Steam generators are inspected by pushing eddy current probes up their tubes from the chamber below the tube sheet. That chamber is radioactive, wet and cramped, so people should only reach in to put the equipment up and take it down. An inspection service firm needs a remotely driven manipulator that hangs under the tube sheet, walks across it and places two probe guides under chosen tubes. It is built to order, five a year, each for a single customer.

The tubes have a 16.6 mm bore and stand in a triangular pattern of 25.4 mm pitch. The sheet is normally overhead. Some exchangers have an upright sheet, where only short moves are asked. Borated water drips from the tubes, and the machine is wiped down after each job. It must keep hanging when power and air fail, and come off the sheet without electricity. The probe conduits are 25 mm in diameter. A cabinet supplies 48 V and 24 V DC, Ethernet and air at 6 bar.

The maker builds remote tooling. It has a machine shop and an electronics bench, and suppliers for castings, printed and moulded parts, sheet metal, profiles, gears, springs, heat treatment, coatings and circuit boards.

| Target | Limit |
|---|---|
| Tubes served from one stance | at least 60 |
| Payload at the guides | 3 kg |
| Pull held at any one hold on the sheet | 1,700 N |
| Walking 1 m along a tube row | 60 s at most |
| Guide to tube axis | within 0.5 mm |
| Depth below the sheet, without hanging hoses | 320 mm at most |
| Mass | 30 kg at most |
| Manway to pass | 400 mm |

---

**What gravity asks**

I budget 25 kg; with the payload, 28 kg or 275 N hangs on whichever feet hold. The arm reaches far ahead of them. Payload alone gives 3 × 9.81 × 0.674 = 20 N m about the middle, and with the arm's own weight I estimate 44 N m of roll. On an upright sheet the same weights load the rotary joints, which overhead carry no weight torque. That case sizes the motors.

**Four feet, one turn, one slide**

One pair of grippers stands in a trunk, 508 mm apart (20 pitches). The other stands on a beam below it, 609.6 mm apart (24 pitches). The beam slides and turns under the trunk. With the trunk along a tube row, the other rows lie 30° either side of square, so ±50° of turn reaches both. An arm at the trunk's front carries the guides.

| Choice | Alternative | Why it loses |
|---|---|---|
| Two feet hold at a time | One foot at each end | One collar resists (1,030 − 275) N × 30.5 mm = 23 N m; 44 is asked |
| Turn joint inside the trunk | A second, crossed slide | Another carriage layer of 64 mm makes the depth 342 mm; the limit is 320 |
| Swinging arm with turning guides | Guides fixed to the trunk | Two tubes while the trunk's feet hold, not 60 |
| Spring locks, air releases | Air locks | Lost air drops the machine |
| Rack on one rail | Screw down the beam's middle | It crosses the hoses coming down the turn axis |

**Holding on inside a tube**

Six toothed fingers enter the tube. They are 15.8 mm across when closed, and a 5° wedge bends each out by 0.4 mm. A 1,030 N spring draws the wedge down, and the light spring that holds the fingers up adds 29 N. With a friction of 0.1 on the wedge, the outward force is 1,059 / tan(5° + 5.7°) = 5.6 kN. At 0.45 on the teeth that holds 2.5 kN. Of a 1,700 N pull, 1,030 N goes through spring and wedge. The other 670 N puts about 33 MPa of tension in the 0.6 mm leaves (20 mm² between the slits).

The same spring clamps a 64 mm collar against the sheet. Two collars resist (2 × 1,030 − 275) × 0.0305 = 54 N m of roll.

Air at 6 bar under two pistons in a 46 mm bore gives 1,870 N to release; the spring has risen to 1,270 N by then. The released wedge stands 48 mm above the sheet's face, so a 55 mm stroke leaves 7 mm of clearance.

The ram runs in a 62 mm bore and goes out on only 0.8 bar, with 240 N. At 6 bar a pair striking plugged tubes would push 3,620 N, more than the other pair's 3,400 N rating. Going in, 6 bar on the annulus gives 390 N per ram, so two rams lift the 275 N machine until its collars touch.

**Drives against the upright sheet**

| Axis | Asked | Rated / peak | Means |
|---|---|---|---|
| Beam turn, ±50° | 43 N m (estimate) | 47 / 123 | frameless motor, strain-wave gear 160:1, brake |
| Beam slide, 276 mm | 19.8 kg × 9.81 = 194 N, plus friction | 550 / 750 N | self-locking gearmotor, 25-tooth pinion |
| Arm swing, ±100° | about 12 N m | 5.4 / 19 | frameless motor, strain-wave gear 100:1, brake |
| Guide turn, ±94.6° | 3 × 9.81 × 0.051 = 1.5 N m for the payload | 1.8 / 2.3 | gearmotor, 1:1 gear pair |
| Tool lift, 20 mm | 110 N with friction (estimate, overhead) | 225 / 450 N | self-locking screw |

The slide's pinion has a 37.5 mm pitch diameter, so 10.3 N m gives 550 N. Crossed roller bearings in the two reducers carry the tilting loads. Each beam rail has two 10 mm beads, 40 mm apart, running in polymer liners. While the beam's feet hold, 44 N m of roll over beads 94 mm apart adds 468 N to half the moving weight's 97 N, and that rail sags about 0.4 mm at mid-span.

**Making five a year**

No casting tool pays back at this number, so the bodies are cut from solid.

| Pieces | Material | Process and what it asks |
|---|---|---|
| Trunk, hub, carriage, end blocks, arm, tool head | aluminium 6061 | milled; 10.5 mm corners in the trunk's 78 mm deep room |
| Lids and flat covers | aluminium 5052 | laser cut, countersunk |
| Barrels, caps, glands, collars | aluminium 6061 | turned, with fine threads and O-ring seats |
| Rams and lock pistons | aluminium 7075 | turned; the ram's rod, piston and upper lock bore in one chucking |
| Fingers, wedges | stainless 420 | turned, hardened, ground |
| Stems; feed and guide tubes | stainless 303; 304 | turned; the feed tube is drawn tube, faced and tapered |
| Rails | aluminium 6063 | sawn profile; beads milled to size |
| Rack; pinion | stainless 303; 420 | milled; hobbed and hardened |
| Guide gears | stainless 303, phosphor bronze | hobbed |
| Bumpers; guide noses | acetal | milled; turned |
| Gaskets; springs | EPDM; stainless 304 | laser cut; coiled |

Motors, reducers, brakes, encoders, bearings, valves, connectors, energy chain and seals are bought.

**Air and leads through two turning joints**

The turn joint has a cable tube of 17 mm bore. Five 4 mm hoses, a 5 mm cable and a 3 mm lead fill 39% of it. Four hoses and the sensor lead continue through an energy chain between the rails. The arm needs one 6 mm cable, which passes an 8 mm bore.

Eight valves sit in the trunk. A pair's release valves get current only while the other pair signals that it is locked. Each lock vents through its own quick-exhaust valve, so its air can't reach the pair that holds. For recovery, air on a plug beside the carriage's waist frees all four grippers without electricity. With a plain plug, any air hose could drop 25 kg on whoever plugs it in, so this plug has two keys and takes only the coupling on the lifter's hose. The air must also come through a valve on the lifter that opens only while the lifter is pressed up under the walker, and vents the hose when it closes. Where the walker presses on this valve, and how hard the lifter must push before it opens, has still to be worked out. The model doesn't have the lifter and its valve, and no walker may be delivered without them.

Gaskets lie under the lids and caps that face the sheet, and the rooms drain downward.

**Building and servicing it**

The four grippers are built on the bench, where a press holds each lock spring down. The turn joint is stacked in the trunk, then the manifold and carriage go in. The rails slide into the carriage, and the end blocks close the beam. Hub and arm follow, then the grippers from below. Drives, valve board and lids come last. A gripper comes out downward after its ring or flange screws; its hoses, leads, elbow and bonded stroke sensor are taken off first. In the trunk that means opening the lid, and on the beam removing the side housing and the clamped band.

**Verdicts**

- **Tubes per stance: met by calculation with the beam clear of the arm;** at full turn and slide a beam leg can block some. The second guide sweeps 200° between radii of 219 and 268 mm. At 559 mm² per tube that is about 74. Both guides reach tubes at once only at six arm angles, as the first stays 217 mm from the arm's axis; the buyer must say if that will do, or the arm needs a reach axis.
- **Payload of 3 kg: to be tested overhead, as the estimate leaves little margin:** 54 N m against 44. On an upright sheet the swing exceeds its rating and stays under its peak, so moves must be short (how short has to be worked out from the motor's heating); the brake holds it at rest. The guide turn has no brake and may sink there if power fails, so its gearmotor must get one before any upright job.
- **Pull of 1,700 N: to be tested.** The calculated 2.5 kN rests on the teeth's friction.
- **Walking 1 m in 60 s: met, by calculation, if the fingers enter at once.** One 254 mm advance takes two moves of about 4.9 s, so four take 39 s, without camera checks. With the arm stretched out and only the beam's feet holding, the rails' sag tilts the trunk by about 0.4°, which shifts its fingers by some 1.6 mm at the sheet. They have only 0.4 mm of room all round, so the wedge's tip must steer them in. The side force for that has to be worked out against the ram's 240 N, and the rails stiffened if it is too much; whether the fingers still enter their tubes smoothly is then to be tested.
- **Guide within 0.5 mm: to be tested,** with the trunk's feet locked. Gear play alone gives 0.06 × 50.8 / 21 = 0.15 mm.
- **Depth: met,** 278 mm to the caps, or 280 mm with the rams on their end stops; the hoses looped under the beam's ends reach about 6 mm lower.
- **Mass: 25 kg budgeted; to be weighed.**
- **Manway: missed for a straight pass along the trunk; met by calculation on a slant.** At full turn the beam still spans about 520 mm across the trunk. The walker must go in along the line midway between trunk and beam, 20° from each, with its beam centred, its rams in and its arm swung inward. The hub then reaches 361 × sin 20° + 75 = 198 mm to one side and the rear bumper 177 mm to the other, so the walker is held 11 mm over to the bumper's side. With the hole's middle at 168 mm of its depth, the farthest points, a beam end's lower edge and the wedge tip above it, lie √(181² + 72²) = 195 mm and √(120² + 153²) = 194 mm from the middle of the hole, whose radius is 200 mm. Threading it through with so little room is to be tried on a mock-up.
- **Hanging without power or air: met by calculation;** the springs keep the fingers locked, two feet hold 2 × 2.5 kN against 275 N, and the rams' stops limit the sag to 2 mm. **Release without electricity: missed until the lifter's valve is worked out;** air on the keyed plug frees the grippers, but nothing yet makes sure that the lifter bears the walker first. It is to be tested with the valve.
- **Dripping water and wiping down: to be tested.**
- **Radiation: not shown.** The buyer must give the dose, and the cameras, drives, sensors and acetal parts be checked against it.
- **Conduits of 25 mm: open.** The fittings' 25.5 mm spigots suit that as a bore; if it is the outside, they must be redrawn.

One more weak spot: neither camera sees the second guide's tip between about −21° and −12° of guide turn. The side camera must be moved to close this gap; until then, the tip must be checked before or after that stretch.

design.py (build123d, millimetres) builds the pieces and their assembly, and ends with product, the parts list, where each made piece names the folder of its shop programs. Its other words: bodies: what moves as one, the first standing still; joins: how the copies of a body hold; joints: a tree, each at 0 in the pose drawn; stops: copies that meet at the end of a range; couples: gears, screws, belts and cables; followers: pushed along until they touch; springs: their two ends; cables: drawn only; order: each copy with the way it comes from, and how far; show: about six seconds of the product at work; stands: false if it is held, hung or bolted down; mounted: what a wall, door or bench holds; slings: cloth or cord fast to two bodies; yearly: how many are made in a year; spec: the ratings, loads, sizes and flows of such a product; turn: leaves its place by turning; drives: what moves each axis; tools: tool points with their payload. Part 1 of 4:

FILE: design.py
"""Tube-sheet walker: a manipulator that hangs under a steam generator's tube sheet and places two probe guides."""
import math
from dataclasses import dataclass, replace
from functools import cache

from build123d import *


# Heights are counted from the face of the tube sheet; a pair is (low, high).
PITCH, TUBE_BORE, SHEET_HEIGHT = 25.4, 16.6, 278
TRUNK_SPAN, BEAM_SPAN, SWING_Y, ARM_REACH, GUIDE_SPAN = 20 * PITCH, 24 * PITCH, -16 * PITCH, 217, 2 * PITCH
BEAM_ANGLE, BEAM_SHIFT, ARM_ANGLE, GUIDE_ANGLE = -30, PITCH, -35.8, 5.8
TURN_RANGE, SWING_RANGE, GUIDE_RANGE = 50, 100, 94.6  # each way from the middle
STROKE, RESERVE, RELEASE, LOCK_RESERVE, FLOAT, LIFT = 55, 2, 5, 3, 1.5, 20
COARSE = {2: 0.4, 2.5: 0.45, 3: 0.5, 4: 0.7, 5: 0.8, 6: 1}
CLEARANCE = {2: 2.4, 2.5: 2.9, 3: 3.4, 4: 4.5, 5: 5.5, 6: 6.6}
CAP_HEAD = {2: 3.8, 2.5: 4.5, 3: 5.5, 4: 7, 5: 8.5, 6: 10}
SEAL_DEPTH, SEAL_WIDTH, LEAD_IN = 1.7, 2.5, 0.5  # grooves for 2 mm cord
BAND_DEPTH, BAND_WIDTH, RUNNING_GAP = 1.55, 4.15, 0.5  # grooves for guide strips of 4 x 1.55, and the room that keeps metal off metal
GASKET, GASKET_FITTED = 1, 0.8
EDGE_BREAK = 0.35  # on the trunk and its lid, which are too long to be tumbled
SHAFT_PRESS, HOUSING_PRESS, THIN_PRESS, HOUSING_SLIP = 0.01, 0.02, 0.01, 0.02  # bearing seats: k5, N7, M6 and G6

# Gripper
CAP_D, CAP_Z, CAP_CONE, CAP_PORT_Z, CAP_PORTS, CAP_FLOOR = 76, (-278, -247), -260, -269, (0, -25), -257
BARREL_D, BARREL_Z, BORE, BARREL_THREAD, RETRACT_PORT_Z = 70, (-247, -127), 62, 65, -146
GLAND_TOP, GLAND_SEAL_Z, GLAND_BAND_Z, WIPER_Z, WIPER_D = -97, -137, -107, -101, 61
RAM_D, RAM_Z, PISTON_TOP, PISTON_SEAL_Z, PISTON_BAND_Z = 54.9, (-168, -22), -143, -156.5, -163
COLLAR_D, COLLAR_THREAD, COLLAR_SEAL_Z, COLLAR_BOTTOM, HOLDING_PIN_Z = 64, 50, -29, -33, -15
LOCK_BORE, LOCK_Z, LOCK_HUB, LOCK_SEAL_Z, LOCK_CUP, BULKHEAD = 46, (-67, -38), (-65, -57), -62, 41, (-77, -70)
DRAW_Z, PLUG_D, PLUG_Z, RING_MAGNET = (-152, -145), 55, (-171, -159), (42, 5, -80)  # the magnet's bore, height and top
STEM_D, STEM_SHANK, STEM_BORE, STEM_THREAD, STEM_HEAD = 12, 16, 10, 14, (19, 3)  # the head's width across flats and its height
STEM_LAND, STEM_TOP, STEM_SEAL_Z, STEM_PORT_Z, SHANK_SEAL_Z = -24, 12, -30, -67.5, -74
FINGER_D, FINGER_BORE, FINGERS_CLOSED, FINGER_LEAF, FINGER_THREAD = 14.45, 12.03, 15.8, 0.6, 14
FINGER_BOTTOM, FINGER_LAND, FINGER_SHOULDER, FINGER_PAD, FINGER_TOP = -41, -25, (-19, -17.5), 21, 34
FINGER_ROOT, FINGER_SLIT, FINGERS, SAW_D, SAW_OFFSET = -10, 1, 6, 20, 12
FINGER_NUT_D, FINGER_NUT_FLATS, FINGER_NUT_Z = 23.5, 21, (FINGER_BOTTOM - 1, COLLAR_BOTTOM)
TEETH, TOOTH_PITCH, TOOTH_DEPTH, TOOTH_GAP, TOOTH_LAND = 4, 2.6, 0.25, 0.6, 0.2  # on the fingers' pads
WEDGE_ANGLE, WEDGE_NECK, WEDGE_START, WEDGE_CROWN, WEDGE_TOP = 5, 14, 22, FINGER_TOP + LOCK_RESERVE, 43
SPREAD = (TUBE_BORE - FINGERS_CLOSED) / 2  # how far each finger moves out
FEED_D, FEED_Z, FEED_SEAL_Z = 5, (-264, -154), -163
LOCK_SPRING, FINGER_SPRING = (40, 6, 6, 89.5), (23, 1.5, 2.5, 31)  # outside, wire, coils, free length: 1030 N locked and 1270 N released; 29 and 37 N
TRUNK_FLANGE_D, TRUNK_LIP_D, TRUNK_LIP_Z, RING_D = 90, 93, (-183, -178), 108
LEG_FLANGE_D, LEG_FLANGE_Z, LEG_HUB_D, LEG_HUB_TOP = 94, (-255, -251.5), 79, -241
CONTACT_SENSOR, COLLAR_GROOVE_R = (12, 24, 8, 12), 27.5  # inner and outer radius, width, depth; the floor of the leads' groove
LOCK_SENSOR_R, LOCK_SENSOR_D, LOCK_SENSOR_Z, LOCK_MAGNET = 19, 4, (-31, -17), (36, 8, -46.5)  # the magnet's bore, height and seat

# Trunk
TRUNK_LENGTH, TRUNK_WIDTH, TRUNK_Z, TRUNK_WALL, TRUNK_CORNER, LID = 648, 154, (-188, -97), 4, 10.5, 3
TRUNK_FACE, TRUNK_FACE_WALL, TRUNK_DECK = -316, 8, -175
BAYS, DRAINS = ((-18, 67, -195, -62), (-48, 48, 62, 165)), ((45, -72), (-30, 72))
LID_PITCH, LID_END_ANGLE, LEAD_SOCKET_Z = 47, 38, -112
UMBILICAL_AT, AIR_INLET_AT, HOSE_PASSES = (4, 180), (36, 186), ((-47, 41), (-38, 51))
SERVICE_AT, SERVICE_COVER = (25, -145), (12, 38, 1.5)
BUMPER_Z, BUMPER_RIM = (-188, -150), (174, 266)  # the diameter of its rim, and where that has its centre
TURN_CAP_D, TURN_CAP_FLANGE, TURN_CAP_TOP = 104, 124, -72
MANIFOLD_X, MANIFOLD_Y, MANIFOLD_TOP, VALVE_PITCH, VALVES = (32, 64), (-191, -92), -162, 11, 8
SUPPLY_X, EXHAUST_X, WORK_X, GALLERY_Z, OUTLET_Z, AIR_WAY = 56, 45, 39.5, -169, -177, 2.6
REGULATOR, LOCK_SWITCH, QUICK_EXHAUST, LOCK_VENT = 30, 24, 16, 14  # lengths
VALVE_Y = [-180 + VALVE_PITCH * k for k in range(VALVES)]
TRUNK_OUT, TRUNK_IN, BEAM_OUT, BEAM_IN, *RELEASES = range(VALVES)  # what each valve serves
DRIVE_SIZE, DRIVES_AT = (46, 60, 28), ((-44, -159), (-44, -97))
BOARD_SIZE, BOARD_Y, BOARD_HOLES, BOARD_POST, POST_STUD, PCB = (120, 94), 113, (110, 84), 10, 6, 1.6
SOCKETS = {"umbilical": (4, 152), "slide drive": (-35, 74), "turn drive": (-2, 74), "arm drive": (32, 74), "valves": (34, 98), "beam sensors": (-54, 98),
           "pressure": (54, 133), "front stroke": (54, 121), "front collar": (-54, 118), "rear collar": (-34, 154), "rear stroke": (-54, 133),
           "lock switches": (-17, 93)}  # on the valve board

# Carriage and beam
BEAM_Z, BEAM_WIDTH = -225, 115
RAIL_LENGTH, RAIL_HEIGHT, RAIL_WEB, RAIL_LINES, BEAD_D, BEAD_Y, BEAD_SPAN = 615.6, 40, 5, (3.5, 10.5), 10, 47, 40
CARRIAGE_LENGTH, CARRIAGE_Z, CARRIAGE_WAIST, CARRIAGE_NOTCH = 170, (-257, -193), 114, 70
CARRIAGE_ROOM, CARRIAGE_CEILING, CARRIAGE_COVER = (98, 76, 12), -199, (106, 84, 3)
LINER_D, LINER_LENGTH, LINER_PIP, LINER_PIP_ANGLE, RACK_WAY = 12, 52, (3, 0.6), 35, 33
MODULE, PINION_TEETH, PINION_Z, RACK_TEETH, RACK_LINE, RACK_Z = 1.5, 25, (-240, -230), 75, -38, (-239.5, -219.5)
RACK_LENGTH, PINION_AT = round(RACK_TEETH * math.pi * MODULE), (26, RACK_LINE + MODULE * PINION_TEETH / 2)
GEAR_HEAD, GEAR_HEAD_BOTTOM, GEAR_BOSS = 43, -219, (28, -229)  # the boss holds the lower bearing, close to the pinion
DOWEL, SLIDE_SHAFT, KEY, KEY_DEPTH = (4, 12), 10, 3, 1.4  # key to DIN 6885
BLOCK_BACK, BLOCK_Z, BLOCK_ROOM, BLOCK_HOLE_X = -82, (-254, -198), (32, 82, 32), -60
BLOCK_LANES = {2: ((-57.7, 3.5), (-62.3, 3.5)), 3: ((-55.3, -2.2), (-55.3, 2.2))}  # the lines keep clear of the home switch on the right, and of the chain's bend on the left
END_BUMPER_R, END_BUMPER_Z = 65.5, (-240, -208)
BAND_D, BAND_Z, BAND_LUG, BAND_SLIT = 76, (-127, -97), (46, 14, -107), 3
SIDE_WIDTH, SIDE_WALL, SIDE_CORNER = 33, 2.5, 4
AIR_BLOCK, AIR_BLOCK_FOOT, AIR_BLOCK_Z, AIR_PLUG_X, RESCUE_Z = (26, 20), 10, (-236, -198), 70, -223
SWITCH_AT, SWITCH_LENGTH, SWITCH_TRAVEL, SWITCH_LEAD = (-5.5, -231), 38, 5, (-16, -215)  # the end block presses it in by 4
CHAIN_Y, CHAIN_BEND_X, CHAIN_END, CHAIN_Z, CHAIN_DEPTH, CHAIN_LINK = (-27, 29), -130, 190, (-238, -215), 15, 20
SLIDE_TRAVEL = BEAM_SPAN / 2 + BLOCK_BACK - CARRIAGE_LENGTH / 2  # each way from the middle

# Hub and arm
HUB_R, HUB_Y, HUB_Z, HUB_BACK, HUB_CEILING = 75, -361, (-190, -161), -358, -174
HUB_FLANGE, HUB_ROOF, HUB_DOWEL, HUB_TUNNEL = (60, 10, -137), (-369, -157), (5, 12), (17, 50)
HUB_COVER_BOTTOM, HUB_CREASE, HUB_SLOPE = -210, -379, 13
LIFTER_PIN_X, LIFTER_PIN_Z, LIFTER_PIN = 66, -198, (13, 49)
LIFTER_PILOT, LIFTER_THREAD = (10, 8), (8, 20)  # diameter, depth
ARM_WIDTH, ARM_Z, ROOT_R, ROOT_TOP, SEAM_X = 70, (-160, -94), 30, -101.5, 94
ROOT_ROOM_X, ROOT_ROOM_WIDTH, ROOT_CEILING, TENON_X, SKIN = 38, 52, -105, 82, 2
SWING_CAP_Z, SWING_CAP_ROOM, CAP_PILLAR, PILLAR_ANGLES = (2.5, -89.5, -74), 41, (2.5, 4.5, 5), (120, 180, 240)  # flange, dome and ridge; thread, hexagon and stud
ARM_COVER_X, ARM_DRAIN_AT, CABLE_DROP_X, ARM_CABLE_AT = 30.5, (51, 20.5), 44, (6, -140)
HOUSING_PLAN = ((94, -33), (96, -35), (141, -35), (186, -17), (186, 44, 4), (106, 62, 12), (94, 58, 3))
HOUSING_ROOM = ((101, -31, 7.5), (133, -31, 7.5), (140, -24.5), (159, -24.5, 7.5), (167, -14), (190, -14), (190, 14), (176, 14), (176, 40.5, 7.5), (116, 54, 7.5), (101, 43, 7.5))
HOUSING_FLOOR, KEEL_X, KEEL_WIDTH, KEEL_BOTTOM = -151, (98, 117, 152, 171), 42, -182
SOCKET_X, SOCKET_FLANGE, SOCKET_BORE, SOCKET_DEPTH = 134.5, (30, 40, 3), 21, 18
RODS_AT, ROD_D, BUSH_D, BUSH_LENGTH = ((152, -14), (160, 27)), 6, 12, 6  # bushes to ISO 2795
LIFT_AT, LIFT_MOTOR, NUT_Z, CAMERA_AT = (131, 28), (32, 24), (-124, -117), (117, -14)
LIFT_EARS, LIFT_EAR_ANGLE = 39, 40
SIDE_CAMERA, SIDE_CAMERA_AT, SIDE_LEAD = (6, 20), (180.5, 39), (3, 12, -111)  # it looks past the first guide at the second; its lead's slot: width, length, height
LAMP_BOARD, LAMP_HOLE, LAMP_HOLES, LAMP_SOCKET_R, LAMP_POST, WINDOW_D = 28, 11, 21, 12.6, 8, 21

# Tool head and guides
HEAD_SIZE, HEAD_Z, HEAD_CORNER, HEAD_SLOT, HEAD_SEATS = (54, 48), (-170, -106), 14, (-131, -117), (-165, -113)
GUIDE_TEETH, GUIDE_GEAR_Z, GUIDE_BACKLASH = 42, (-93.5, -88), 0.03  # module 1; the pair leaves 0.15 of play at the second guide
MOTOR_LEAD_ANGLE, MOTOR_LEAD_Z, MOTOR_LEAD_WAY = 170, -143, 36
GUIDE_MOTOR_X, GUIDE_MOTOR_D, GUIDE_MOTOR_BOTTOM, GUIDE_MOTOR_TOP, NOSE_TOP = ARM_REACH - GUIDE_TEETH, 22, -158, -100, -96
TURRET_D, TURRET_RIM_END, TURRET_Z, SLEEVE_D, SLEEVE_BOTTOM = 54, 8, (-88, -75), 25, -166
LUG_ROOT, LUG_TIP, LUG_WIDTH, LUG_PIN_X = 21, 31, 12, 26.5
UPPER_TIER_Z, LOWER_TIER_Z, TIER_WIDTH, TIER_EYE = (-87, -75), (-130, -118), 36, (2.1, 18.5)  # the eye's size, and its place ahead of the guide
GUIDE_D, GUIDE_BORE, GUIDE_THREAD, GUIDE_ENDS, FITTING_LENGTH = 22, 16, 20, (-198, -162), 40
NOSE_D, NOSE_Z, TIP_TOP = 32, (-75, -40), -15


@dataclass(frozen=True)
class Servo:
    """A hollow strain-wave joint; its heights are counted from the reducer's output face"""
    base: float
    foot: float  # the face that the reducer's case stands on
    case: tuple  # diameter, height, bolt circle
    output: tuple  # diameter, bore, bolt circle
    wave: float  # the wave generator's diameter
    bearing: tuple  # bore, outside, width
    stator: tuple  # diameter, bore, length
    rotor_bore: float
    tube: tuple  # diameter, wall, lower end
    housing_d: float
    brake: tuple  # diameter, height, bolt circle
    encoder: float
    tube_bearing: tuple  # bore, outside, width

    seat = property(lambda s: s.bearing[1] + HOUSING_SLIP)
    mouth = property(lambda s: s.wave + 0.5)
    gear_top = property(lambda s: s.foot + s.case[1])
    lower = property(lambda s: s.gear_top + 0.5)
    motor = property(lambda s: (s.lower + s.bearing[2] + 1, s.lower + s.bearing[2] + 1 + s.stator[2]))
    upper = property(lambda s: s.motor[1] + 0.5)
    rim = property(lambda s: s.motor[1] + 2)
    hub = property(lambda s: s.upper + s.bearing[2])
    shield_top = property(lambda s: s.hub + 2.5)
    brake_top = property(lambda s: s.shield_top + s.brake[1])
    top = property(lambda s: s.brake_top + s.encoder)
    scale = property(lambda s: s.encoder / 2 - 0.5)
    lead = property(lambda s: s.motor[1] - 6)
    hub_d = property(lambda s: s.bearing[0] - 0.4)
    hub_flat = property(lambda s: s.bearing[0] / 2 - 0.9)
    scale_d = property(lambda s: (s.bearing[0] - 2, s.tube[0] + SHAFT_PRESS))  # on the shaft, on the tube
    pilot = property(lambda s: s.bearing[0] + 12)  # centres shield, brake, encoder and steady on each other
    tube_seat = property(lambda s: (s.top + 0.7, s.top + 0.7 + s.tube_bearing[2]))


TURN = Servo(-179, 1, (110, 20, 102), (86, 64, 76), 63.9, (25, 37, 7), (50, 38, 22), 30, (20, 1.5, -11), 70, (54, 10, 45), 5, (20, 27, 4))  # a hat-type unit of size 25
SWING = Servo(-164, 9, (55, 16, 49), (31, 12, 25), 35.5, (15, 24, 5), (38, 28, 15), 18, (10, 1, -6), 55, (40, 8, 31), 4, (10, 15, 4))  # a short cup-type unit of size 14
SWING_NOSE, SWING_CUP = 42.5, 37  # round its crossed roller bearing, and over its flexspline's teeth
HEAD_SEAT = TURN.bearing[1] - HOUSING_PRESS
TURN_FLANGE, OUTPUT_FLANGE_D, OUTPUT_PILOT, OUTPUT_SEAL_Z = 4.5, 88, 22, -4.5
STACK_SPIGOT, STEADY = 1, 2.5  # heights of the centring spigots and of the steadies' plates

UP, DOWN, EAST, WEST, NORTH, SOUTH = (0, 0, 1), (0, 0, -1), (1, 0, 0), (-1, 0, 0), (0, 1, 0), (0, -1, 0)
CUT = Mode.SUBTRACT


# ---------------------------------------------------------------- sketches and features

def polar(r, angle, centre=(0, 0)):
    return centre[0] + r * math.cos(math.radians(angle)), centre[1] + r * math.sin(math.radians(angle))


def ring_of(d, count, start=0, centre=(0, 0)):
    return [polar(d / 2, start + 360 * k / count, centre) for k in range(count)]


def grid(dx, dy, centre=(0, 0)):
    return [(centre[0] + i * dx / 2, centre[1] + j * dy / 2) for i in (-1, 1) for j in (-1, 1)]


def both(x, y):
    return [(-x, y), (x, y)]


def disc(d, *points):
    with BuildSketch() as s:
        with Locations(*(points or [(0, 0)])):
            Circle(d / 2)
    return s.sketch


def outline(*corners):
    """A closed outline through (x, y) or (x, y, corner radius)."""
    if sum(a[0] * b[1] - b[0] * a[1] for a, b in zip(corners, corners[1:] + corners[:1])) < 0:
        corners = corners[::-1]
    with BuildSketch() as s:
        Polygon(*[c[:2] for c in corners], align=None)
        for c in corners:
            if len(c) > 2 and c[2]:
                fillet(s.vertices().sort_by_distance((c[0], c[1], 0))[0], c[2])
    return s.sketch


def rect(x0, x1, y0, y1, r=0):
    return outline((x0, y0, r), (x1, y0, r), (x1, y1, r), (x0, y1, r))


def plate(w, h, r=0, at=(0, 0)):
    return rect(at[0] - w / 2, at[0] + w / 2, at[1] - h / 2, at[1] + h / 2, r)


def blended(sketch, r, where):
    """The sketch, with a radius at each corner for which where(x, y) holds."""
    with BuildSketch() as s:
        add(sketch)
        fillet([v for v in s.vertices() if where(v.X, v.Y)], r)
    return s.sketch


def pad(sketch, low, high, mode=Mode.ADD, along="Z"):
    """Extrudes a sketch; along X it is drawn in (y, z), along Y in (x, z)."""
    plane = {"Z": Plane.XY.offset(low), "X": Plane.YZ.offset(low), "Y": Plane.XZ.offset(-high)}[along]
    extrude((plane * sketch).faces(), high - low, dir=plane.z_dir, mode=mode)


def half_section(points):
    """(diameter, z) or (diameter, z, chamfer), once round the section."""
    corners = []
    for before, p, after in zip(points[-1:] + points[:-1], points, points[1:] + points[:1]):
        here = Vector(p[0] / 2, p[1])
        ends = [here + (Vector(q[0] / 2, q[1]) - here).normalized() * p[2] for q in (before, after)] if len(p) > 2 else [here]
        corners += [(v.X, v.Y) for v in ends]
    return Plane.XZ * outline(*corners)


def turn(*points, at=Location(), mode=Mode.ADD):
    revolve((at * half_section(points)).faces(), Axis(at), mode=mode)


def groove(d, outside, z, width=SEAL_WIDTH):
    turn((d, z - width / 2), (outside, z - width / 2), (outside, z + width / 2), (d, z + width / 2), mode=CUT)


def seat(point, way):
    """The place of a hole's mouth or a screw's head; way points out of the hole."""
    return Location(Plane(point, z_dir=way))


def seats(points, level, way=UP):
    """Seats on one face; facing along X the points are (y, z), along Y (x, z)."""
    return [seat((level, a, b) if way[0] else (a, level, b) if way[1] else (a, b, level), way) for a, b in points]


def radial(r, angle, z, centre=(0, 0)):
    return seat((*polar(r, angle, centre), z), (*polar(1, angle), 0))


def hole(places, *wall):
    """Holes whose wall runs through (diameter, depth) from each seat."""
    with BuildPart(mode=Mode.PRIVATE) as tool:
        turn((0, -wall[0][1]), *[(d, -depth) for d, depth in wall], (0, -wall[-1][1]))
    add([place * tool.part.solid() for place in places], mode=CUT)


def drill(places, d, depth, above=0):
    hole(places, (d, -above), (d, depth))


def bore(places, d, depth):
    hole(places, (d + 2 * LEAD_IN, 0), (d, LEAD_IN), (d, depth))


def thread(places, d, depth, start=0, pitch=None, core=None):
    """Tapped to depth, and drilled on at the core size."""
    pitch = pitch or COARSE[d]
    hole(places, (d, start), (d, depth), (d - pitch, depth), (d - pitch, core or depth + 2 * pitch))


@dataclass(frozen=True)
class Bolts:
    """A set of stainless screws: standard, size, length, the thickness that they clamp, and their seats."""
    standard: str
    d: float
    length: float
    grip: float
    places: list

    name = property(lambda b: f"{b.standard} M{b.d:g}x{b.length:g}")

    def moved(self, *frames):
        return replace(self, places=[frame * place for frame in frames for place in self.places])


def clear(bolts, sunk=0):
    """Clearance holes, with their countersinks, or counterbores that are sunk so deep."""
    d, head = CLEARANCE[bolts.d], CAP_HEAD[bolts.d] + 1
    if bolts.standard == FLAT:
        head = 2.24 * bolts.d
        hole(bolts.places, (head, 0), (d, (head - d) / 2), (d, bolts.grip + 0.5))
    elif sunk:
        hole(bolts.places, (head, -sunk), (head, 0), (d, 0), (d, bolts.grip + 0.5))
    else:
        drill(bolts.places, d, bolts.grip + 0.5)


def tap(bolts, through=0, above=0):
    """The tapped holes: blind, or through so much metal."""
    if through:
        hole(bolts.places, (bolts.d, bolts.grip - above), (bolts.d, bolts.grip + through))
    else:
        thread(bolts.places, bolts.d, math.ceil(bolts.length + 1.5 * COARSE[bolts.d]), bolts.grip - above)


def gear(module, teeth, backlash=0.08):
    """Involute teeth of 20 degrees, one of them on the x axis."""
    pitch, angle = module * teeth / 2, math.radians(20)
    base, root, tip = pitch * math.cos(angle), pitch - 1.25 * module, pitch + module
    involute = lambda r: math.tan(math.acos(base / r)) - math.acos(base / r)
    half = lambda r: math.degrees((math.pi * module / 2 - backlash) / (2 * pitch) + involute(pitch) - involute(max(r, base)))
    start, step = max(base, root), 360 / teeth
    radii = (start, start + 0.4 * (tip - start), tip)
    with BuildSketch() as s:
        with BuildLine():
            for k in range(teeth):
                for side in (-1, 1):
                    ThreePointArc([polar(r, k * step + side * half(r)) for r in radii])
                    if start > root:
                        Line([polar(r, k * step + side * half(r)) for r in (root, start)])
                ThreePointArc([polar(tip, k * step + a) for a in (-half(tip), 0, half(tip))])
                ThreePointArc([polar(root, k * step + a) for a in (half(root), step / 2, step - half(root))])
        make_face()
    return s.sketch


# ---------------------------------------------------------------- screws and ports

# Every screw and fine thread is locked with medium anaerobic adhesive, which also seals the threads that carry air
CAP, FLAT, GRUB = "ISO4762", "ISO10642", "ISO4026"
LID_BOTTOM, BAY_FLOOR, HOUSING_TOP = TRUNK_Z[1] + GASKET_FITTED, TRUNK_Z[0] + TRUNK_WALL, ARM_Z[1] - SKIN
LID_TOP, SWING_CAP_SEAT, HOUSING_RIM = LID_BOTTOM + LID, ROOT_TOP + GASKET_FITTED, HOUSING_TOP - GASKET_FITTED
TURN_CAP_SEAT = LID_TOP + GASKET_FITTED
END_Y, HALF_BEAM, WAIST_X, RAIL_END = (TRUNK_LENGTH - TRUNK_WIDTH) / 2, BEAM_WIDTH / 2, CARRIAGE_WAIST / 2, (RAIL_LENGTH - BEAM_SPAN) / 2
BEADS = grid(2 * BEAD_Y, BEAD_SPAN, (0, BEAM_Z))
TRUNK_GRIPPERS = [Rot(0, 0, a) * Pos(0, -TRUNK_SPAN / 2, 0) for a in (0, 180)]
BEAM_ENDS = [Rot(0, 0, a) * Pos(BEAM_SPAN / 2, 0, 0) for a in (0, 180)]
LINERS = [Pos(0, 0, BEAM_Z) * Rot(0, 0, a) * Rot(0, b, 0) * Pos(x, -BEAD_Y, BEAD_SPAN / 2) for a in (0, 180) for b in (0, 180) for x in (CARRIAGE_LENGTH / 2 - LINER_LENGTH, -CARRIAGE_LENGTH / 2)]
TURN_BASE, SWING_BASE, SWING_AXIS = Pos(0, 0, TURN.base), Pos(0, 0, SWING.base), Pos(0, SWING_Y, 0)

LID_R = TRUNK_WIDTH / 2 - 4.5
LID_POINTS = [*[p for k in range(-5, 6) for p in both(LID_R, k * LID_PITCH)], *grid(*[2 * v for v in polar(LID_R, LID_END_ANGLE, (0, END_Y))]), (0, END_Y + LID_R), (0, TRUNK_FACE + 4)]
TURN_CAP_POINTS, SWING_CAP_POINTS = ring_of(TURN_CAP_FLANGE - 10, 8, 22.5), [(30, -22), (30, 22)]
HOUSING_POINTS = [(97.5, -29), (143, -29.5), (172, -18.3), (181, 30), (145, 50.3), (103, 54)]
lid_bolts = Bolts(FLAT, 3, 10, LID + GASKET_FITTED, seats(LID_POINTS, LID_TOP))
turn_cap_bolts = Bolts(CAP, 3, 8, 3 + GASKET_FITTED, seats(TURN_CAP_POINTS, TURN_CAP_SEAT + 3))
ring_bolts = Bolts(FLAT, 2.5, 10, TRUNK_LIP_Z[0] - TRUNK_Z[0], seats(ring_of(99, 6), TRUNK_Z[0], DOWN))
bumper_bolts = Bolts(CAP, 4, 12, 7, [radial(TRUNK_WIDTH / 2 + 7, a, sum(BUMPER_Z) / 2, (0, END_Y)) for a in (65, 115)])
service_bolts = Bolts(FLAT, 2, 4, SERVICE_COVER[2], seats([SERVICE_AT], TRUNK_Z[0], DOWN))
manifold_bolts = Bolts(FLAT, 4, 10, TRUNK_WALL, seats([(48, -132), (48, -152)], TRUNK_Z[0], DOWN))
VALVE_HOLES = ((MANIFOLD_X[0] + 3, 2.8), (MANIFOLD_X[1] - 3, -2.8))
valve_bolts = Bolts(CAP, 2, 16, 12, seats([(x, y + dy) for y in VALVE_Y for x, dy in VALVE_HOLES], MANIFOLD_TOP + 12))
drive_bolts = Bolts(CAP, 3, 8, 3, seats(grid(DRIVE_SIZE[0] - 8, DRIVE_SIZE[1] - 8), TRUNK_DECK + 3))
DRIVE_PLACES = [Pos(x, y, 0) for x, y in DRIVES_AT]
BOARD_POINTS, BOARD_BACK = grid(*BOARD_HOLES, (0, BOARD_Y)), TRUNK_DECK + BOARD_POST
post_seats = seats(BOARD_POINTS, TRUNK_DECK)
board_bolts = Bolts(CAP, 3, 6, PCB, seats(BOARD_POINTS, BOARD_BACK + PCB))
HUB_CABLE_Z, HUB_PASS_D, CHAIN_PASS_D, LEAD_PASS_D, LEAD_SLOT = -168.5, 12, 13, 5.5, 6  # cable ways
hub_bolts = Bolts(CAP, 6, 20, HUB_FLANGE[1], seats(both(20, -148), TRUNK_FACE - HUB_FLANGE[1], SOUTH))
HUB_DOWELS = both(22, -172)

turn_case_bolts = Bolts(CAP, 4, 30, TURN.case[1] + TURN_FLANGE, seats(ring_of(TURN.case[2], 8, 22.5), TURN.gear_top + TURN_FLANGE))
turn_shield_bolts = Bolts(CAP, 3, 12, TURN.shield_top - TURN.rim, seats(ring_of(TURN.housing_d - 8, 4, 45), TURN.shield_top))
turn_brake_bolts = Bolts(CAP, 3, 25, TURN.top + STEADY - TURN.shield_top, seats(ring_of(TURN.brake[2], 3), TURN.top + STEADY))
turn_output_bolts = Bolts(CAP, 4, 16, 9, seats(ring_of(TURN.output[2], 8, 22.5), -9, DOWN))
swing_case_bolts = Bolts(CAP, 3, 50, SWING.shield_top - SWING.foot, seats(ring_of(SWING.case[2], 6, 30), SWING.shield_top))
swing_brake_bolts = Bolts(CAP, 2, 20, SWING.top + STEADY - SWING.shield_top, seats(ring_of(SWING.brake[2], 3, 60), SWING.top + STEADY))
swing_output_bolts = Bolts(CAP, 3, 16, SWING.base - HUB_CEILING, seats(ring_of(SWING.output[2], 8, 22.5), HUB_CEILING - SWING.base, DOWN))

carriage_bolts = Bolts(FLAT, 5, 16, CARRIAGE_Z[1] - CARRIAGE_CEILING, seats(ring_of(54, 6), CARRIAGE_CEILING, DOWN))
gear_head_bolts = Bolts(CAP, 3, 25, CARRIAGE_CEILING - GEAR_HEAD_BOTTOM, seats(grid(26, 26, PINION_AT), GEAR_HEAD_BOTTOM, DOWN))
pinion_bolts = Bolts(CAP, 5, 10, 1.7, seats([(0, 0)], PINION_Z[0] - 1.2, DOWN))
carriage_cover_bolts = Bolts(FLAT, 2.5, 8, CARRIAGE_COVER[2], seats(grid(96, 74), CARRIAGE_Z[0], DOWN))
air_block_bolts = Bolts(CAP, 3, 25, 19, seats([(0, AIR_BLOCK_Z[1] - z) for z in (5, 13)], WAIST_X + 19, EAST))
chain_bolts = Bolts(CAP, 3, 8, 3, seats([(CHAIN_Y[0], -205)], -WAIST_X - 3, WEST))
chain_end_bolts = Bolts(CAP, 3, 8, 3, seats([(CHAIN_Y[1], -247.5)], BLOCK_BACK - 3, WEST))
rack_bolts = Bolts(FLAT, 4, 12, RAIL_WEB, seats([(89 * (k - 1.5), BEAM_Z) for k in range(4)], -HALF_BEAM, SOUTH))
rail_bolts = Bolts(CAP, 5, 25, 15, seats(BEADS, RAIL_END + 15, EAST))
leg_bolts = Bolts(FLAT, 3, 10, LEG_FLANGE_Z[1] - LEG_FLANGE_Z[0], seats(ring_of(85.2, 4, 45), LEG_FLANGE_Z[0], DOWN))
end_bumper_bolts = Bolts(CAP, 3, 10, 4, [radial(HALF_BEAM + 4, a, BEAM_Z) for a in (-58, 58)])
band_bolts = Bolts(CAP, 3, 14, (BAND_LUG[1] + BAND_SLIT) / 2, seats([(BAND_LUG[0] - 4, BAND_Z[0] + z) for z in (5, 15)], -BAND_LUG[1] / 2, SOUTH))
side_bolts = Bolts(FLAT, 3, 10, 3, seats(both(5, -46), BAND_Z[1] + 3))

hub_front_bolts = Bolts(CAP, 3, 10, 4, seats(both(33, -421), HUB_Z[0] - 4, DOWN))
hub_rear_bolts = Bolts(CAP, 4, 30, 24, seats(both(53, -366), HUB_Z[0] + 24))
arm_cover_bolts = Bolts(FLAT, 2.5, 8, SKIN, seats([(x, y * s) for x, y in ((35, 25), (89, 30.5)) for s in (-1, 1)], ARM_Z[0], DOWN))
swing_cap_bolts = Bolts(CAP, 3, 10, SWING_CAP_Z[0] + GASKET_FITTED, seats(SWING_CAP_POINTS, SWING_CAP_SEAT + SWING_CAP_Z[0]))
pillar_seats, PILLAR_HEIGHT = [Rot(0, 0, a) * Pos(SWING.case[2] / 2, 0, SWING.shield_top) * Rot(0, 0, 30) for a in PILLAR_ANGLES], ROOT_TOP - SWING.base - SWING.shield_top
pillar_bolts = Bolts(CAP, CAP_PILLAR[0], 8, swing_cap_bolts.grip, [SWING_BASE * at * Pos(0, 0, PILLAR_HEIGHT + swing_cap_bolts.grip) for at in pillar_seats])
tenon_bolts = Bolts(CAP, 5, 16, 5.5, seats([((TENON_X + SEAM_X) / 2, y) for y in (-18, 18)], ROOT_CEILING + 5.5))
arm_drive_bolts = Bolts(FLAT, 2, 12, (ARM_WIDTH - ROOT_ROOM_WIDTH) / 2, seats([(59, -110), (65, -121), (75, -110), (78, -125)], -ARM_WIDTH / 2, SOUTH))
clamp_point_bolts = Bolts(FLAT, 4, 6, 2.5, seats([(18, -112), (18, -146)], -ROOT_R, SOUTH))  # they blank the threads for a conduit clamp
housing_bolts = Bolts(FLAT, 2, 8, SKIN + GASKET_FITTED, seats(HOUSING_POINTS, ARM_Z[1]))
socket_bolts = Bolts(FLAT, 3, 10, SOCKET_FLANGE[2], seats(grid(20, 30, (SOCKET_X, 0)), KEEL_BOTTOM, DOWN))
lift_motor_bolts = Bolts(CAP, 3, 8, 3.5, seats(ring_of(LIFT_EARS, 2, LIFT_EAR_ANGLE, LIFT_AT), HOUSING_FLOOR + 3.5))
LAMP_POINTS, LAMP_Z = ring_of(LAMP_HOLES * math.sqrt(2), 2, 45, CAMERA_AT), HOUSING_TOP - LAMP_POST - PCB
camera_bolts = Bolts(FLAT, 2, 16, ARM_Z[1] - LAMP_Z, seats(LAMP_POINTS, ARM_Z[1]))
guide_motor_bolts = Bolts(FLAT, 2, 8, NOSE_TOP - GUIDE_MOTOR_TOP, seats(ring_of(17, 3, 0, (GUIDE_MOTOR_X, 0)), NOSE_TOP))
wheel_bolts = Bolts(FLAT, 2.5, 20, TURRET_Z[1] - TURRET_Z[0], seats(ring_of(32, 3, 60), TURRET_Z[1]))
tier_bolts = [Bolts(CAP, 3, 16, 7, seats([(LUG_PIN_X, sum(z) / 2)], -LUG_WIDTH / 2 - 7, SOUTH)) for z in (UPPER_TIER_Z, LOWER_TIER_Z)]
tier_grubs = [Bolts(GRUB, 4, 5, 0, [radial(GUIDE_D / 2 + 5, 90, sum(z) / 2, (GUIDE_SPAN, 0))]) for z in (UPPER_TIER_Z, LOWER_TIER_Z)]
lug_grubs = Bolts(GRUB, 4, 6, 0, [radial(GUIDE_D / 2 + 6, 90, sum(LOWER_TIER_Z) / 2)])
collar_grubs = Bolts(GRUB, 3, 6, 0, [radial(GUIDE_D / 2 + 6, 120, HEAD_Z[0] - 3.5)])
pinion_grubs = Bolts(GRUB, 4, 4, 0, [radial(6.5, 0, GUIDE_GEAR_Z[1] + 3)])

cap_ports = [radial(CAP_D / 2 - 0.5, a, CAP_PORT_Z) for a in CAP_PORTS]
retract_port = radial(BARREL_D / 2 - 0.3, 180, RETRACT_PORT_Z)
outlets = seats([(y, OUTLET_Z) for y in VALVE_Y], MANIFOLD_X[0], WEST)
supply_ports, exhaust_ports = [[seat((x, y, GALLERY_Z), way) for y, way in zip(MANIFOLD_Y, (SOUTH, NORTH))] for x in (SUPPLY_X, EXHAUST_X)]
hose_passes = [frame * place for frame in TRUNK_GRIPPERS for place in seats(HOSE_PASSES, TRUNK_Z[0], DOWN)]
lead_passes = [seat((24, TRUNK_FACE, LEAD_SOCKET_Z), SOUTH), radial(TRUNK_WIDTH / 2, 112, LEAD_SOCKET_Z, (0, END_Y))]  # for the trunk collars' leads
lead_sockets = [Location(Plane(at.position, x_dir=UP, z_dir=Axis(at).direction)) for at in lead_passes]
hub_dowel_seats, rescue_seat = seats(HUB_DOWELS, TRUNK_FACE, SOUTH), seat((WAIST_X, 0, RESCUE_Z), WEST)
hub_pass, chain_pass = seat((0, TRUNK_FACE, HUB_CABLE_Z), SOUTH), seat((-WAIST_X, CHAIN_Y[0] + 1, CHAIN_Z[0] + 6), WEST)
lifter_seats = seats(both(LIFTER_PIN_X, LIFTER_PIN_Z), HUB_BACK, NORTH)
spanner_holes = [radial(COLLAR_D / 2, a, RAM_Z[1] / 2) for a in range(30, 360, 60)]
cap_spanner_hole, gland_spanner_holes = radial(CAP_D / 2, sum(CAP_PORTS) / 2, CAP_PORT_Z), [radial(BARREL_D / 2, a, BARREL_Z[1] + 7) for a in (0, 180)]
plug_pin_holes, lock_pin_holes = seats(ring_of(36, 2), PLUG_Z[0], DOWN), seats(ring_of(31, 2), LOCK_MAGNET[2])  # for pin spanners
collar_pin_hole, finger_pin_hole = radial(COLLAR_GROOVE_R, 0, HOLDING_PIN_Z), radial(FINGERS_CLOSED / 2, 30, HOLDING_PIN_Z)  # a pin through both holds the fingers while their nut is tightened
vents, stem_port = [radial(RAM_D / 2, 90, z - 1.5) for z in (COLLAR_BOTTOM, BULKHEAD[0])], radial(STEM_SHANK / 2, 60, STEM_PORT_Z)  # over each of the lock's pistons
tommy_hole, lifter_hole, turret_hole = radial(8, 0, WEDGE_CROWN + 1.5), radial(LIFTER_PIN[0] / 2, 90, 6), radial(LUG_ROOT, -45, TURRET_Z[0] + 3)
liner_pip = seat((LINER_LENGTH / 2, *polar(LINER_D / 2 - 0.5, LINER_PIP_ANGLE)), (0, *polar(-1, LINER_PIP_ANGLE)))
liner_dimples, gear_head_dowels = [liner * liner_pip for liner in LINERS], seats([polar(12, a, PINION_AT) for a in (0, -90)], CARRIAGE_CEILING - DOWEL[1] / 2 - 0.5)
air_plug_seat, switch_seat, switch_pass = seat((AIR_PLUG_X, 0, AIR_BLOCK_Z[0]), DOWN), seat((WAIST_X + AIR_BLOCK[0], *SWITCH_AT), EAST), seat((WAIST_X, *SWITCH_LEAD), EAST)


# ---------------------------------------------------------------- grippers

# Seals and bores are greased at assembly; wedge and fingers stay dry.
# The lock spring draws stem and wedge down, and bears up against the ram. Once the fingers hold in the tube, its 1030 N clamp the collar to the sheet,
# and whatever the teeth give is taken up by the wedge. Two collars so bear 54 N m of roll, where arm and payload ask 44.
# Air under the two pistons gives 1870 N at 6 bar: 740 N more than springs and seals, and a wedge worn bare (friction 0.4) breaks free with 640 N.

def spigot(d, z, way):
    """A fine thread of 1.5 pitch that stands out from a shoulder at z, with an O-ring in its relief."""
    return [(d - 2.4, z), (d - 2.4, z + 3 * way), (d, z + 3 * way), (d, z + 11 * way, 1)]


def socket(d, z, way):
    """The mouth that takes such a spigot: seal bore, thread, run-out."""
    return [(d + 1, z, 0.3), (d + 1, z + 3 * way), (d, z + 3 * way), (d, z + 11 * way), (d + 0.4, z + 11 * way), (d + 0.4, z + 14 * way)]


def barrel(foot):
    low, high = BARREL_Z
    stop, relief = RAM_Z[0] - STROKE, RETRACT_PORT_Z - 3  # the bore is wider at the port, so that the piston's seal goes in past its edge and down a taper
    turn(*foot, (BARREL_D, high, LEAD_IN), *socket(BARREL_THREAD, high, -1), (BARREL_THREAD - 1.5, high - 14), (BARREL_THREAD - 1.5, relief), (BORE, relief - 3), (BORE, stop), (BORE - 6, stop), (BORE - 6, low + 14),
         *socket(BARREL_THREAD, low, 1)[::-1])
    hole([retract_port], (9, -1), (9, 0), (5, 0), (5, 6))


def make_trunk_barrel():
    with BuildPart() as p:
        barrel([(BARREL_D, BARREL_Z[0], LEAD_IN), (BARREL_D, -200), (81, -200, 1), (81, TRUNK_Z[0]), (TRUNK_FLANGE_D, TRUNK_Z[0], LEAD_IN), (TRUNK_FLANGE_D, TRUNK_LIP_Z[0]),
                (TRUNK_LIP_D, TRUNK_LIP_Z[0]), (TRUNK_LIP_D, TRUNK_LIP_Z[1], LEAD_IN), (BARREL_D, TRUNK_LIP_Z[1])])
    return p.part


def make_leg_barrel():
    with BuildPart() as p:
        barrel([(CAP_D - 1, BARREL_Z[0]), (CAP_D - 1, LEG_FLANGE_Z[0], 0.3), (LEG_FLANGE_D, LEG_FLANGE_Z[0], 0.3), (LEG_FLANGE_D, LEG_FLANGE_Z[1], 0.3), (LEG_HUB_D, LEG_FLANGE_Z[1]),
                (LEG_HUB_D, LEG_HUB_TOP - 0.2, LEAD_IN), (BARREL_D, LEG_HUB_TOP - 0.2)])
        clear(leg_bolts)
    return p.part


def make_cap():
    low, high = CAP_Z
    with BuildPart() as p:
        turn((0, low), (CAP_D, low, 1), (CAP_D, CAP_CONE), (BARREL_D + 1, high), *spigot(BARREL_THREAD, high, 1), (50, high + 11, LEAD_IN), (50, CAP_FLOOR), (0, CAP_FLOOR))
        hole(seats([(0, 0)], CAP_FLOOR), (FEED_D + 0.05, 0), (FEED_D + 0.05, CAP_FLOOR - FEED_Z[0]), (4, CAP_FLOOR - FEED_Z[0]), (4, CAP_FLOOR - CAP_PORT_Z + 2.5))
        for port, depth in zip(cap_ports, (39, 20)):  # release air to the feed tube, stroke air to the bore
            hole([port], (9, -1), (9, 0), (5, 0), (5, 6), (4.2, 6), (4.2, depth))
        drill(seats([polar(20, CAP_PORTS[1])], CAP_FLOOR), 3, CAP_FLOOR - CAP_PORT_Z)
        drill([cap_spanner_hole], 4.2, 4, 1)
    return p.part


def make_gland():
    inside, low = RAM_D + RUNNING_GAP, PISTON_TOP + RESERVE
    with BuildPart() as p:
        turn((inside, GLAND_TOP, LEAD_IN), (BARREL_D, GLAND_TOP, 1), (BARREL_D, BARREL_Z[1], LEAD_IN), *spigot(BARREL_THREAD, BARREL_Z[1], -1),
             (BORE - 0.4, BARREL_Z[1] - 11), (BORE - 0.4, low, 0.3), (inside, low, LEAD_IN))
        groove(RAM_D, RAM_D + 2 * SEAL_DEPTH, GLAND_SEAL_Z)
        groove(RAM_D, RAM_D + 2 * BAND_DEPTH, GLAND_BAND_Z, BAND_WIDTH)
        groove(RAM_D, WIPER_D, WIPER_Z, BAND_WIDTH)
        drill(gland_spanner_holes, 4.2, 4, 1)
    return p.part


def make_ram():
    (low, high), piston, (seat_d, _, magnet) = RAM_Z, BORE - RUNNING_GAP, RING_MAGNET
    with BuildPart() as p:
        turn((STEM_SHANK + 0.03, BULKHEAD[0], LEAD_IN), (seat_d, BULKHEAD[0]), (seat_d, magnet), (LOCK_BORE, magnet), (LOCK_BORE, low + 14, LEAD_IN), *socket(COLLAR_THREAD, low, 1)[::-1],
             (piston, low, LEAD_IN), (piston, PISTON_TOP - 9), (BORE - 2, PISTON_TOP - 9), (BORE - 2, PISTON_TOP), (RAM_D, PISTON_TOP),
             (RAM_D, high - 2), (RAM_D - 1.2, high), *socket(COLLAR_THREAD, high, -1), (LOCK_BORE, high - 14, LEAD_IN), (LOCK_BORE, BULKHEAD[1]), (STEM_SHANK + 0.03, BULKHEAD[1]))
        groove(BORE - 2 * SEAL_DEPTH, BORE, PISTON_SEAL_Z)
        groove(BORE - 2 * BAND_DEPTH, BORE, PISTON_BAND_Z, BAND_WIDTH)
        groove(STEM_SHANK, STEM_SHANK + 2 * SEAL_DEPTH, SHANK_SEAL_Z)
        drill(vents, 1.5, 8, 1)
    return p.part


def make_ram_plug():
    (low, floor), face, way = PLUG_Z, RAM_Z[0], FEED_D + 0.2
    with BuildPart() as p:  # the cone catches the feed tube
        turn((way + 4, low), (PLUG_D, low, LEAD_IN), (PLUG_D, face), *spigot(COLLAR_THREAD, face, 1), (26, face + 11), (26, floor), (way, floor), (way, low + 2))
        groove(FEED_D, FEED_D + 2.4, FEED_SEAL_Z, 2)
        drill(plug_pin_holes, 4.2, 5)
    return p.part


def make_collar():
    (inner, _, width, depth), guide, room, stop = CONTACT_SENSOR, FINGER_D + 0.08, FINGERS_CLOSED + 0.5, FINGER_SHOULDER[0] - FLOAT
    with BuildPart() as p:
        turn((room, 0, LEAD_IN), (COLLAR_D, 0, 1.5), (COLLAR_D, RAM_Z[1], 1), *spigot(COLLAR_THREAD, RAM_Z[1], -1), (guide, COLLAR_BOTTOM, LEAD_IN), (guide, stop, 0.2), (room, stop))
        groove(FINGER_D, FINGER_D + 2 * SEAL_DEPTH, COLLAR_SEAL_Z)
        pad(rect(inner, COLLAR_D, -width / 2 - 0.05, width / 2 + 0.05, 2.2), -depth - 0.2, 0, CUT)
        pad(rect(COLLAR_GROOVE_R, COLLAR_D, -width / 2 - 0.05, width / 2 + 0.05, 3.2), RAM_Z[1], 0, CUT)  # both leads fold into it, so that the trunk's lid passes over them
        drill(spanner_holes, 4.2, 4, 1)
        drill(seats([(LOCK_SENSOR_R, 0)], -depth - 0.2), LOCK_SENSOR_D + 0.1, -depth - 0.2 - LOCK_SENSOR_Z[0])
        drill([collar_pin_hole], 3.1, COLLAR_GROOVE_R, 1)  # afterwards it lets out the lock sensor's lead
    return p.part


def cone_d(z):
    """The fingers' inside, across their middles, when they are closed."""
    return FINGER_BORE + 2 * (z - WEDGE_START) * math.tan(math.radians(WEDGE_ANGLE))


def wedge_d(z):
    return cone_d(z) + 2 * SPREAD


def seat_corner(r):
    """How far from the axis two arcs of that radius meet, each set in by a finger's travel."""
    along, across = polar(SPREAD, 180 / FINGERS)
    return math.sqrt(r * r - across * across) - along

def finger_seats(z):
    """The closed fingers' inside at a height: each is an arc of the radius that the wedge has there when it is locked."""
    r, step = wedge_d(z) / 2, 360 / FINGERS
    with BuildSketch(Plane.XY.offset(z)) as s:
        with BuildLine():
            for k in range(FINGERS):
                ThreePointArc(polar(seat_corner(r), k * step), polar(r - SPREAD, (k + 0.5) * step), polar(seat_corner(r), (k + 1) * step))
        make_face()
    return s.sketch


def make_fingers():
    """A collet that is made closed, and drawn so: the wedge bends each finger 0.4 outward, to the bore of a 19.05 mm tube, and then bears on its whole seat.

    The teeth bite (friction 0.45) and the coated wedge slides (0.1): the spring presses them out with 5.6 kN, which holds 2500 N.
    """
    low, high, (shoulder, neck), leaf, root = FINGER_BOTTOM, COLLAR_BOTTOM, FINGER_SHOULDER, FINGER_BORE + 2 * FINGER_LEAF, FINGERS_CLOSED - 2 * TOOTH_DEPTH
    with BuildPart() as p:
        turn((FINGER_BORE, low + 1.1), (FINGER_BORE + 0.8, low), (FINGER_THREAD, low, 0.3), (FINGER_THREAD, high - 2), (FINGER_THREAD - 0.6, high - 2), (FINGER_THREAD - 0.6, high), (FINGER_D, high + 1.5),
             (FINGER_D, FINGER_LAND), (leaf, FINGER_LAND), (leaf, shoulder), (FINGERS_CLOSED, shoulder), (FINGERS_CLOSED, neck), (leaf, neck + 1.5),
             (leaf, FINGER_PAD - 1.5), (FINGERS_CLOSED, FINGER_PAD), (FINGERS_CLOSED, FINGER_TOP - 1), (FINGERS_CLOSED - 0.5, FINGER_TOP), (FINGER_BORE, FINGER_TOP))
        loft([finger_seats(z).face() for z in (WEDGE_START - 2, FINGER_TOP + 1)], ruled=True, mode=CUT)
        for k in range(TEETH):  # the steep flank faces the pull
            z = WEDGE_START + k * TOOTH_PITCH
            turn((FINGERS_CLOSED, z + TOOTH_LAND), (root, z + TOOTH_PITCH - TOOTH_GAP), (root, z + TOOTH_PITCH), (TUBE_BORE, z + TOOTH_PITCH), (TUBE_BORE, z + TOOTH_LAND), mode=CUT)
        slit = Plane.XZ.offset(-FINGER_SLIT / 2) * plate(SAW_D, 3 * SAW_D, SAW_D / 2 - 0.01, (SAW_OFFSET, FINGER_ROOT + 1.5 * SAW_D))
        for k in range(FINGERS):
            extrude((Rot(0, 0, 360 * k / FINGERS) * slit).faces(), FINGER_SLIT, mode=CUT)
        drill([finger_pin_hole], 3.1, 3, 1)
    return p.part


def make_finger_nut():
    low, high = FINGER_NUT_Z
    with BuildPart() as p:  # under the collar, it holds the fingers while the wedge is pushed out of them, and takes a pull beyond the spring's
        turn((STEM_D + 0.8, low), (FINGER_NUT_D, low, 0.3), (FINGER_NUT_D, high, 0.3), (FINGER_THREAD, high, 0.3),
             (FINGER_THREAD, FINGER_BOTTOM + 2), (FINGER_THREAD + 0.4, FINGER_BOTTOM + 2), (FINGER_THREAD + 0.4, FINGER_BOTTOM), (STEM_D + 0.8, FINGER_BOTTOM))
        for side in (-1, 1):  # spanner flats
            pad(rect(-FINGER_NUT_D, FINGER_NUT_D, side * FINGER_NUT_FLATS / 2, side * FINGER_NUT_D), low + 1, high, CUT)
    return p.part


def make_lock_piston():
    (low, high), (shoulder, floor), outside, magnet, pocket = LOCK_Z, LOCK_HUB, LOCK_BORE - 0.15, LOCK_MAGNET[2], FINGER_NUT_D + 1
    with BuildPart() as p:  # released, its rim meets the collar; outside a tube, it comes down on the bulkhead when the fingers have opened to 17.1
        turn((STEM_THREAD, shoulder, 0.3), (LOCK_BORE - 8, shoulder), (LOCK_BORE - 8, low), (outside, low, LEAD_IN), (outside, magnet - 2), (outside - 1, magnet), (outside - 1, high, 0.3),
             (LOCK_CUP, high, 0.3), (LOCK_CUP, magnet), (pocket, magnet, LEAD_IN), (pocket, floor), (STEM_THREAD, floor))
        groove(LOCK_BORE - 2 * SEAL_DEPTH, LOCK_BORE, LOCK_SEAL_Z)
        drill(lock_pin_holes, 3.1, 4)
    return p.part


def make_draw_piston():
    low, high = DRAW_Z
    with BuildPart() as p:  # the lock spring presses it on the stem's head; the adhesive seals it
        turn((STEM_SHANK + 0.03, low, LEAD_IN), (LOCK_BORE - 0.15, low, 0.3), (LOCK_BORE - 0.15, high, LEAD_IN), (STEM_SHANK + 0.03, high, 0.3))
        groove(LOCK_BORE - 2 * SEAL_DEPTH, LOCK_BORE, (low + high) / 2)
    return p.part


def make_stem():
    (across, height), under, (shoulder, floor), relief = STEM_HEAD, DRAW_Z[0], LOCK_HUB, STEM_THREAD - 1.5
    with BuildPart() as p:  # the air way ends below the thread; the lock piston is tightened with 10 N m and the wedge with 6, against the hexagon
        turn((0, under - height), (across + 2.5, under - height, 0.3), (across + 2.5, under), (STEM_SHANK - 0.05, under), (STEM_SHANK - 0.05, shoulder, 0.3), (relief, shoulder), (relief, shoulder + 2),
             (STEM_THREAD, shoulder + 2), (STEM_THREAD, floor, 0.6), (STEM_D - 0.05, floor), (STEM_D - 0.05, STEM_LAND), (STEM_D - 0.6, STEM_LAND + 1), (STEM_D - 0.6, STEM_TOP, 0.2), (0, STEM_TOP))
        pad(disc(2 * across) - hexagon(across), under - height, under, CUT)
        groove(STEM_D - 2.3, STEM_D, STEM_SEAL_Z, 2)
        drill(seats([(0, 0)], under - height, DOWN), STEM_BORE, STEM_PORT_Z + 1.2 - under + height)
        drill([stem_port], 2.2, STEM_SHANK / 2)
        thread(seats([(0, 0)], STEM_TOP), 8, 14, pitch=1.25)
    return p.part


def make_wedge():
    neck, crown = wedge_d(WEDGE_NECK), wedge_d(WEDGE_CROWN)
    with BuildPart() as p:  # ground, and coated with a dry film
        turn((0, STEM_TOP - 12), (8, STEM_TOP - 12, 0.8), (8, STEM_TOP - 2), (6.2, STEM_TOP - 2), (6.2, STEM_TOP), (neck, STEM_TOP), (neck, WEDGE_NECK), (crown, WEDGE_CROWN),
             (crown, WEDGE_CROWN + 3), (9, WEDGE_TOP), (0, WEDGE_TOP))
        drill([tommy_hole], 1.8, 16)
    return p.part


def tube(d, wall, low, high):
    with BuildPart() as p:
        pad(disc(d) - disc(d - 2 * wall), low, high)
    return p.part


def make_feed_tube():
    low, high = FEED_Z
    with BuildPart() as p:  # the taper leads it into its seal
        turn((FEED_D - 2, low), (FEED_D, low), (FEED_D, high - 2), (FEED_D - 1.4, high), (FEED_D - 2, high))
    return p.part


def make_lock_spring():
    return tube(*LOCK_SPRING[:2], 0, BULKHEAD[0] - DRAW_Z[1])


def make_finger_spring():
    return tube(*FINGER_SPRING[:2], 0, FINGER_NUT_Z[0] - LOCK_HUB[1])  # it holds the fingers up until they have gripped


def make_flange_ring():
    with BuildPart() as p:
        turn((TRUNK_FLANGE_D + 0.1, TRUNK_Z[0]), (RING_D, TRUNK_Z[0], 0.3), (RING_D, TRUNK_LIP_Z[0], LEAD_IN), (TRUNK_FLANGE_D + 0.1, TRUNK_LIP_Z[0], LEAD_IN))
        clear(ring_bolts)
    return p.part


# ---------------------------------------------------------------- trunk

def trunk_plan(inset=0):
    with BuildSketch() as s:
        SlotOverall(TRUNK_LENGTH - 2 * inset, TRUNK_WIDTH - 2 * inset, rotation=90)
    return s.sketch


def ahead_of(y):
    return rect(-100, 100, -500, y)


def trunk_room():
    inner, wall, posts = TRUNK_WIDTH / 2 - TRUNK_WALL, TRUNK_FACE + TRUNK_FACE_WALL, LID_POINTS[:-1]
    by_post = lambda x, y: any(math.dist((x, y), q) < 5.1 for q in posts) and math.hypot(x, max(abs(y) - END_Y, 0)) > inner - 0.01
    return blended(trunk_plan(TRUNK_WALL) - ahead_of(wall) - disc(10, *posts), TRUNK_CORNER, lambda x, y: by_post(x, y) or y < wall + 0.01)


def make_trunk():
    low, high = TRUNK_Z
    with BuildPart() as p:
        pad(trunk_plan(), low, high)
        pad(ahead_of(TRUNK_FACE), TRUNK_LIP_Z[0], high, CUT)  # the face and ledge that take the hub
        pad(trunk_room(), TRUNK_DECK, high, CUT)
        for bay in BAYS:
            pad(rect(*bay, TRUNK_CORNER), BAY_FLOOR, TRUNK_DECK, CUT)
        drill(seats(DRAINS, low, DOWN), 3.1, TRUNK_WALL)  # the spent air of the strokes leaves here too
        bore(seats([(0, 0)], TRUNK_DECK), TURN.case[0] + 0.03, TRUNK_DECK - TURN.base - 1)
        bore(seats([(0, 0)], low, DOWN), OUTPUT_FLANGE_D + 0.4, 13)
        tap(turn_case_bolts.moved(TURN_BASE), through=10)
        for frame in TRUNK_GRIPPERS:
            ring, lip = (z - low for z in TRUNK_LIP_Z)
            hole([frame * seat((0, 0, low), DOWN)], (RING_D + 0.2, 0), (RING_D + 0.2, ring), (TRUNK_LIP_D + 0.2, ring), (TRUNK_LIP_D + 0.2, lip), (BARREL_D + 1.05, lip), (BARREL_D + 0.05, lip + LEAD_IN), (BARREL_D + 0.05, 14))
            tap(ring_bolts.moved(frame), through=8)
        drill(seats(both(39, -302), low, DOWN), 8.1, 7)  # for the lifter's pegs
        drill(seats(both(58, -262), low, DOWN), 3.1, 5)
        drill(hose_passes, 8, 14)
        drill(seats([UMBILICAL_AT], low, DOWN), 20, TRUNK_DECK - low)
        drill(seats([AIR_INLET_AT], low, DOWN), 12, TRUNK_DECK - low)
        pad(plate(SERVICE_COVER[0] + 0.6, SERVICE_COVER[1] + 0.6, 3.3, SERVICE_AT), low, low + SERVICE_COVER[2], CUT)
        drill(seats([(SERVICE_AT[0], SERVICE_AT[1] + 11)], low, DOWN), 6.5, TRUNK_WALL)  # drain
        tap(service_bolts, through=3)
        clear(manifold_bolts)
        tap(hub_bolts, through=TRUNK_FACE_WALL + 1)
        drill(hub_dowel_seats, HUB_DOWEL[0] - 0.03, HUB_DOWEL[1] / 2)
        drill([hub_pass], HUB_PASS_D, TRUNK_FACE_WALL)
        drill(lead_passes, 8, TRUNK_FACE_WALL + 1, 1)
        tap(drive_bolts.moved(*DRIVE_PLACES))
        thread(post_seats, 3, POST_STUD + 1)
        tap(bumper_bolts, through=5, above=1)
        tap(lid_bolts)
    return p.part


def lid_plan():
    return trunk_plan() - ahead_of(TRUNK_FACE) - disc(COLLAR_D + 1, (0, -TRUNK_SPAN / 2), (0, TRUNK_SPAN / 2))


def gasket(plan, face, *sets):
    """Cut from rubber sheet."""
    with BuildPart() as p:
        pad(plan - [disc(CLEARANCE[bolts.d], *[(at.position.X, at.position.Y) for at in bolts.places]) for bolts in sets], face - GASKET, face)
    return p.part


def make_trunk_gasket():
    return gasket(lid_plan() - (trunk_room() & plate(TRUNK_WIDTH, TRUNK_SPAN - BARREL_D - 14)), LID_BOTTOM, lid_bolts)  # it lies on the glands' tops too


def make_turn_cap_gasket():
    return gasket(disc(TURN_CAP_FLANGE) - disc(TURN_CAP_D - 4), TURN_CAP_SEAT, turn_cap_bolts)


def make_trunk_lid():
    with BuildPart() as p:
        pad(lid_plan() - disc(TURN_CAP_D - 4), LID_BOTTOM, LID_TOP)
        clear(lid_bolts)
        tap(turn_cap_bolts, through=LID)
    return p.part
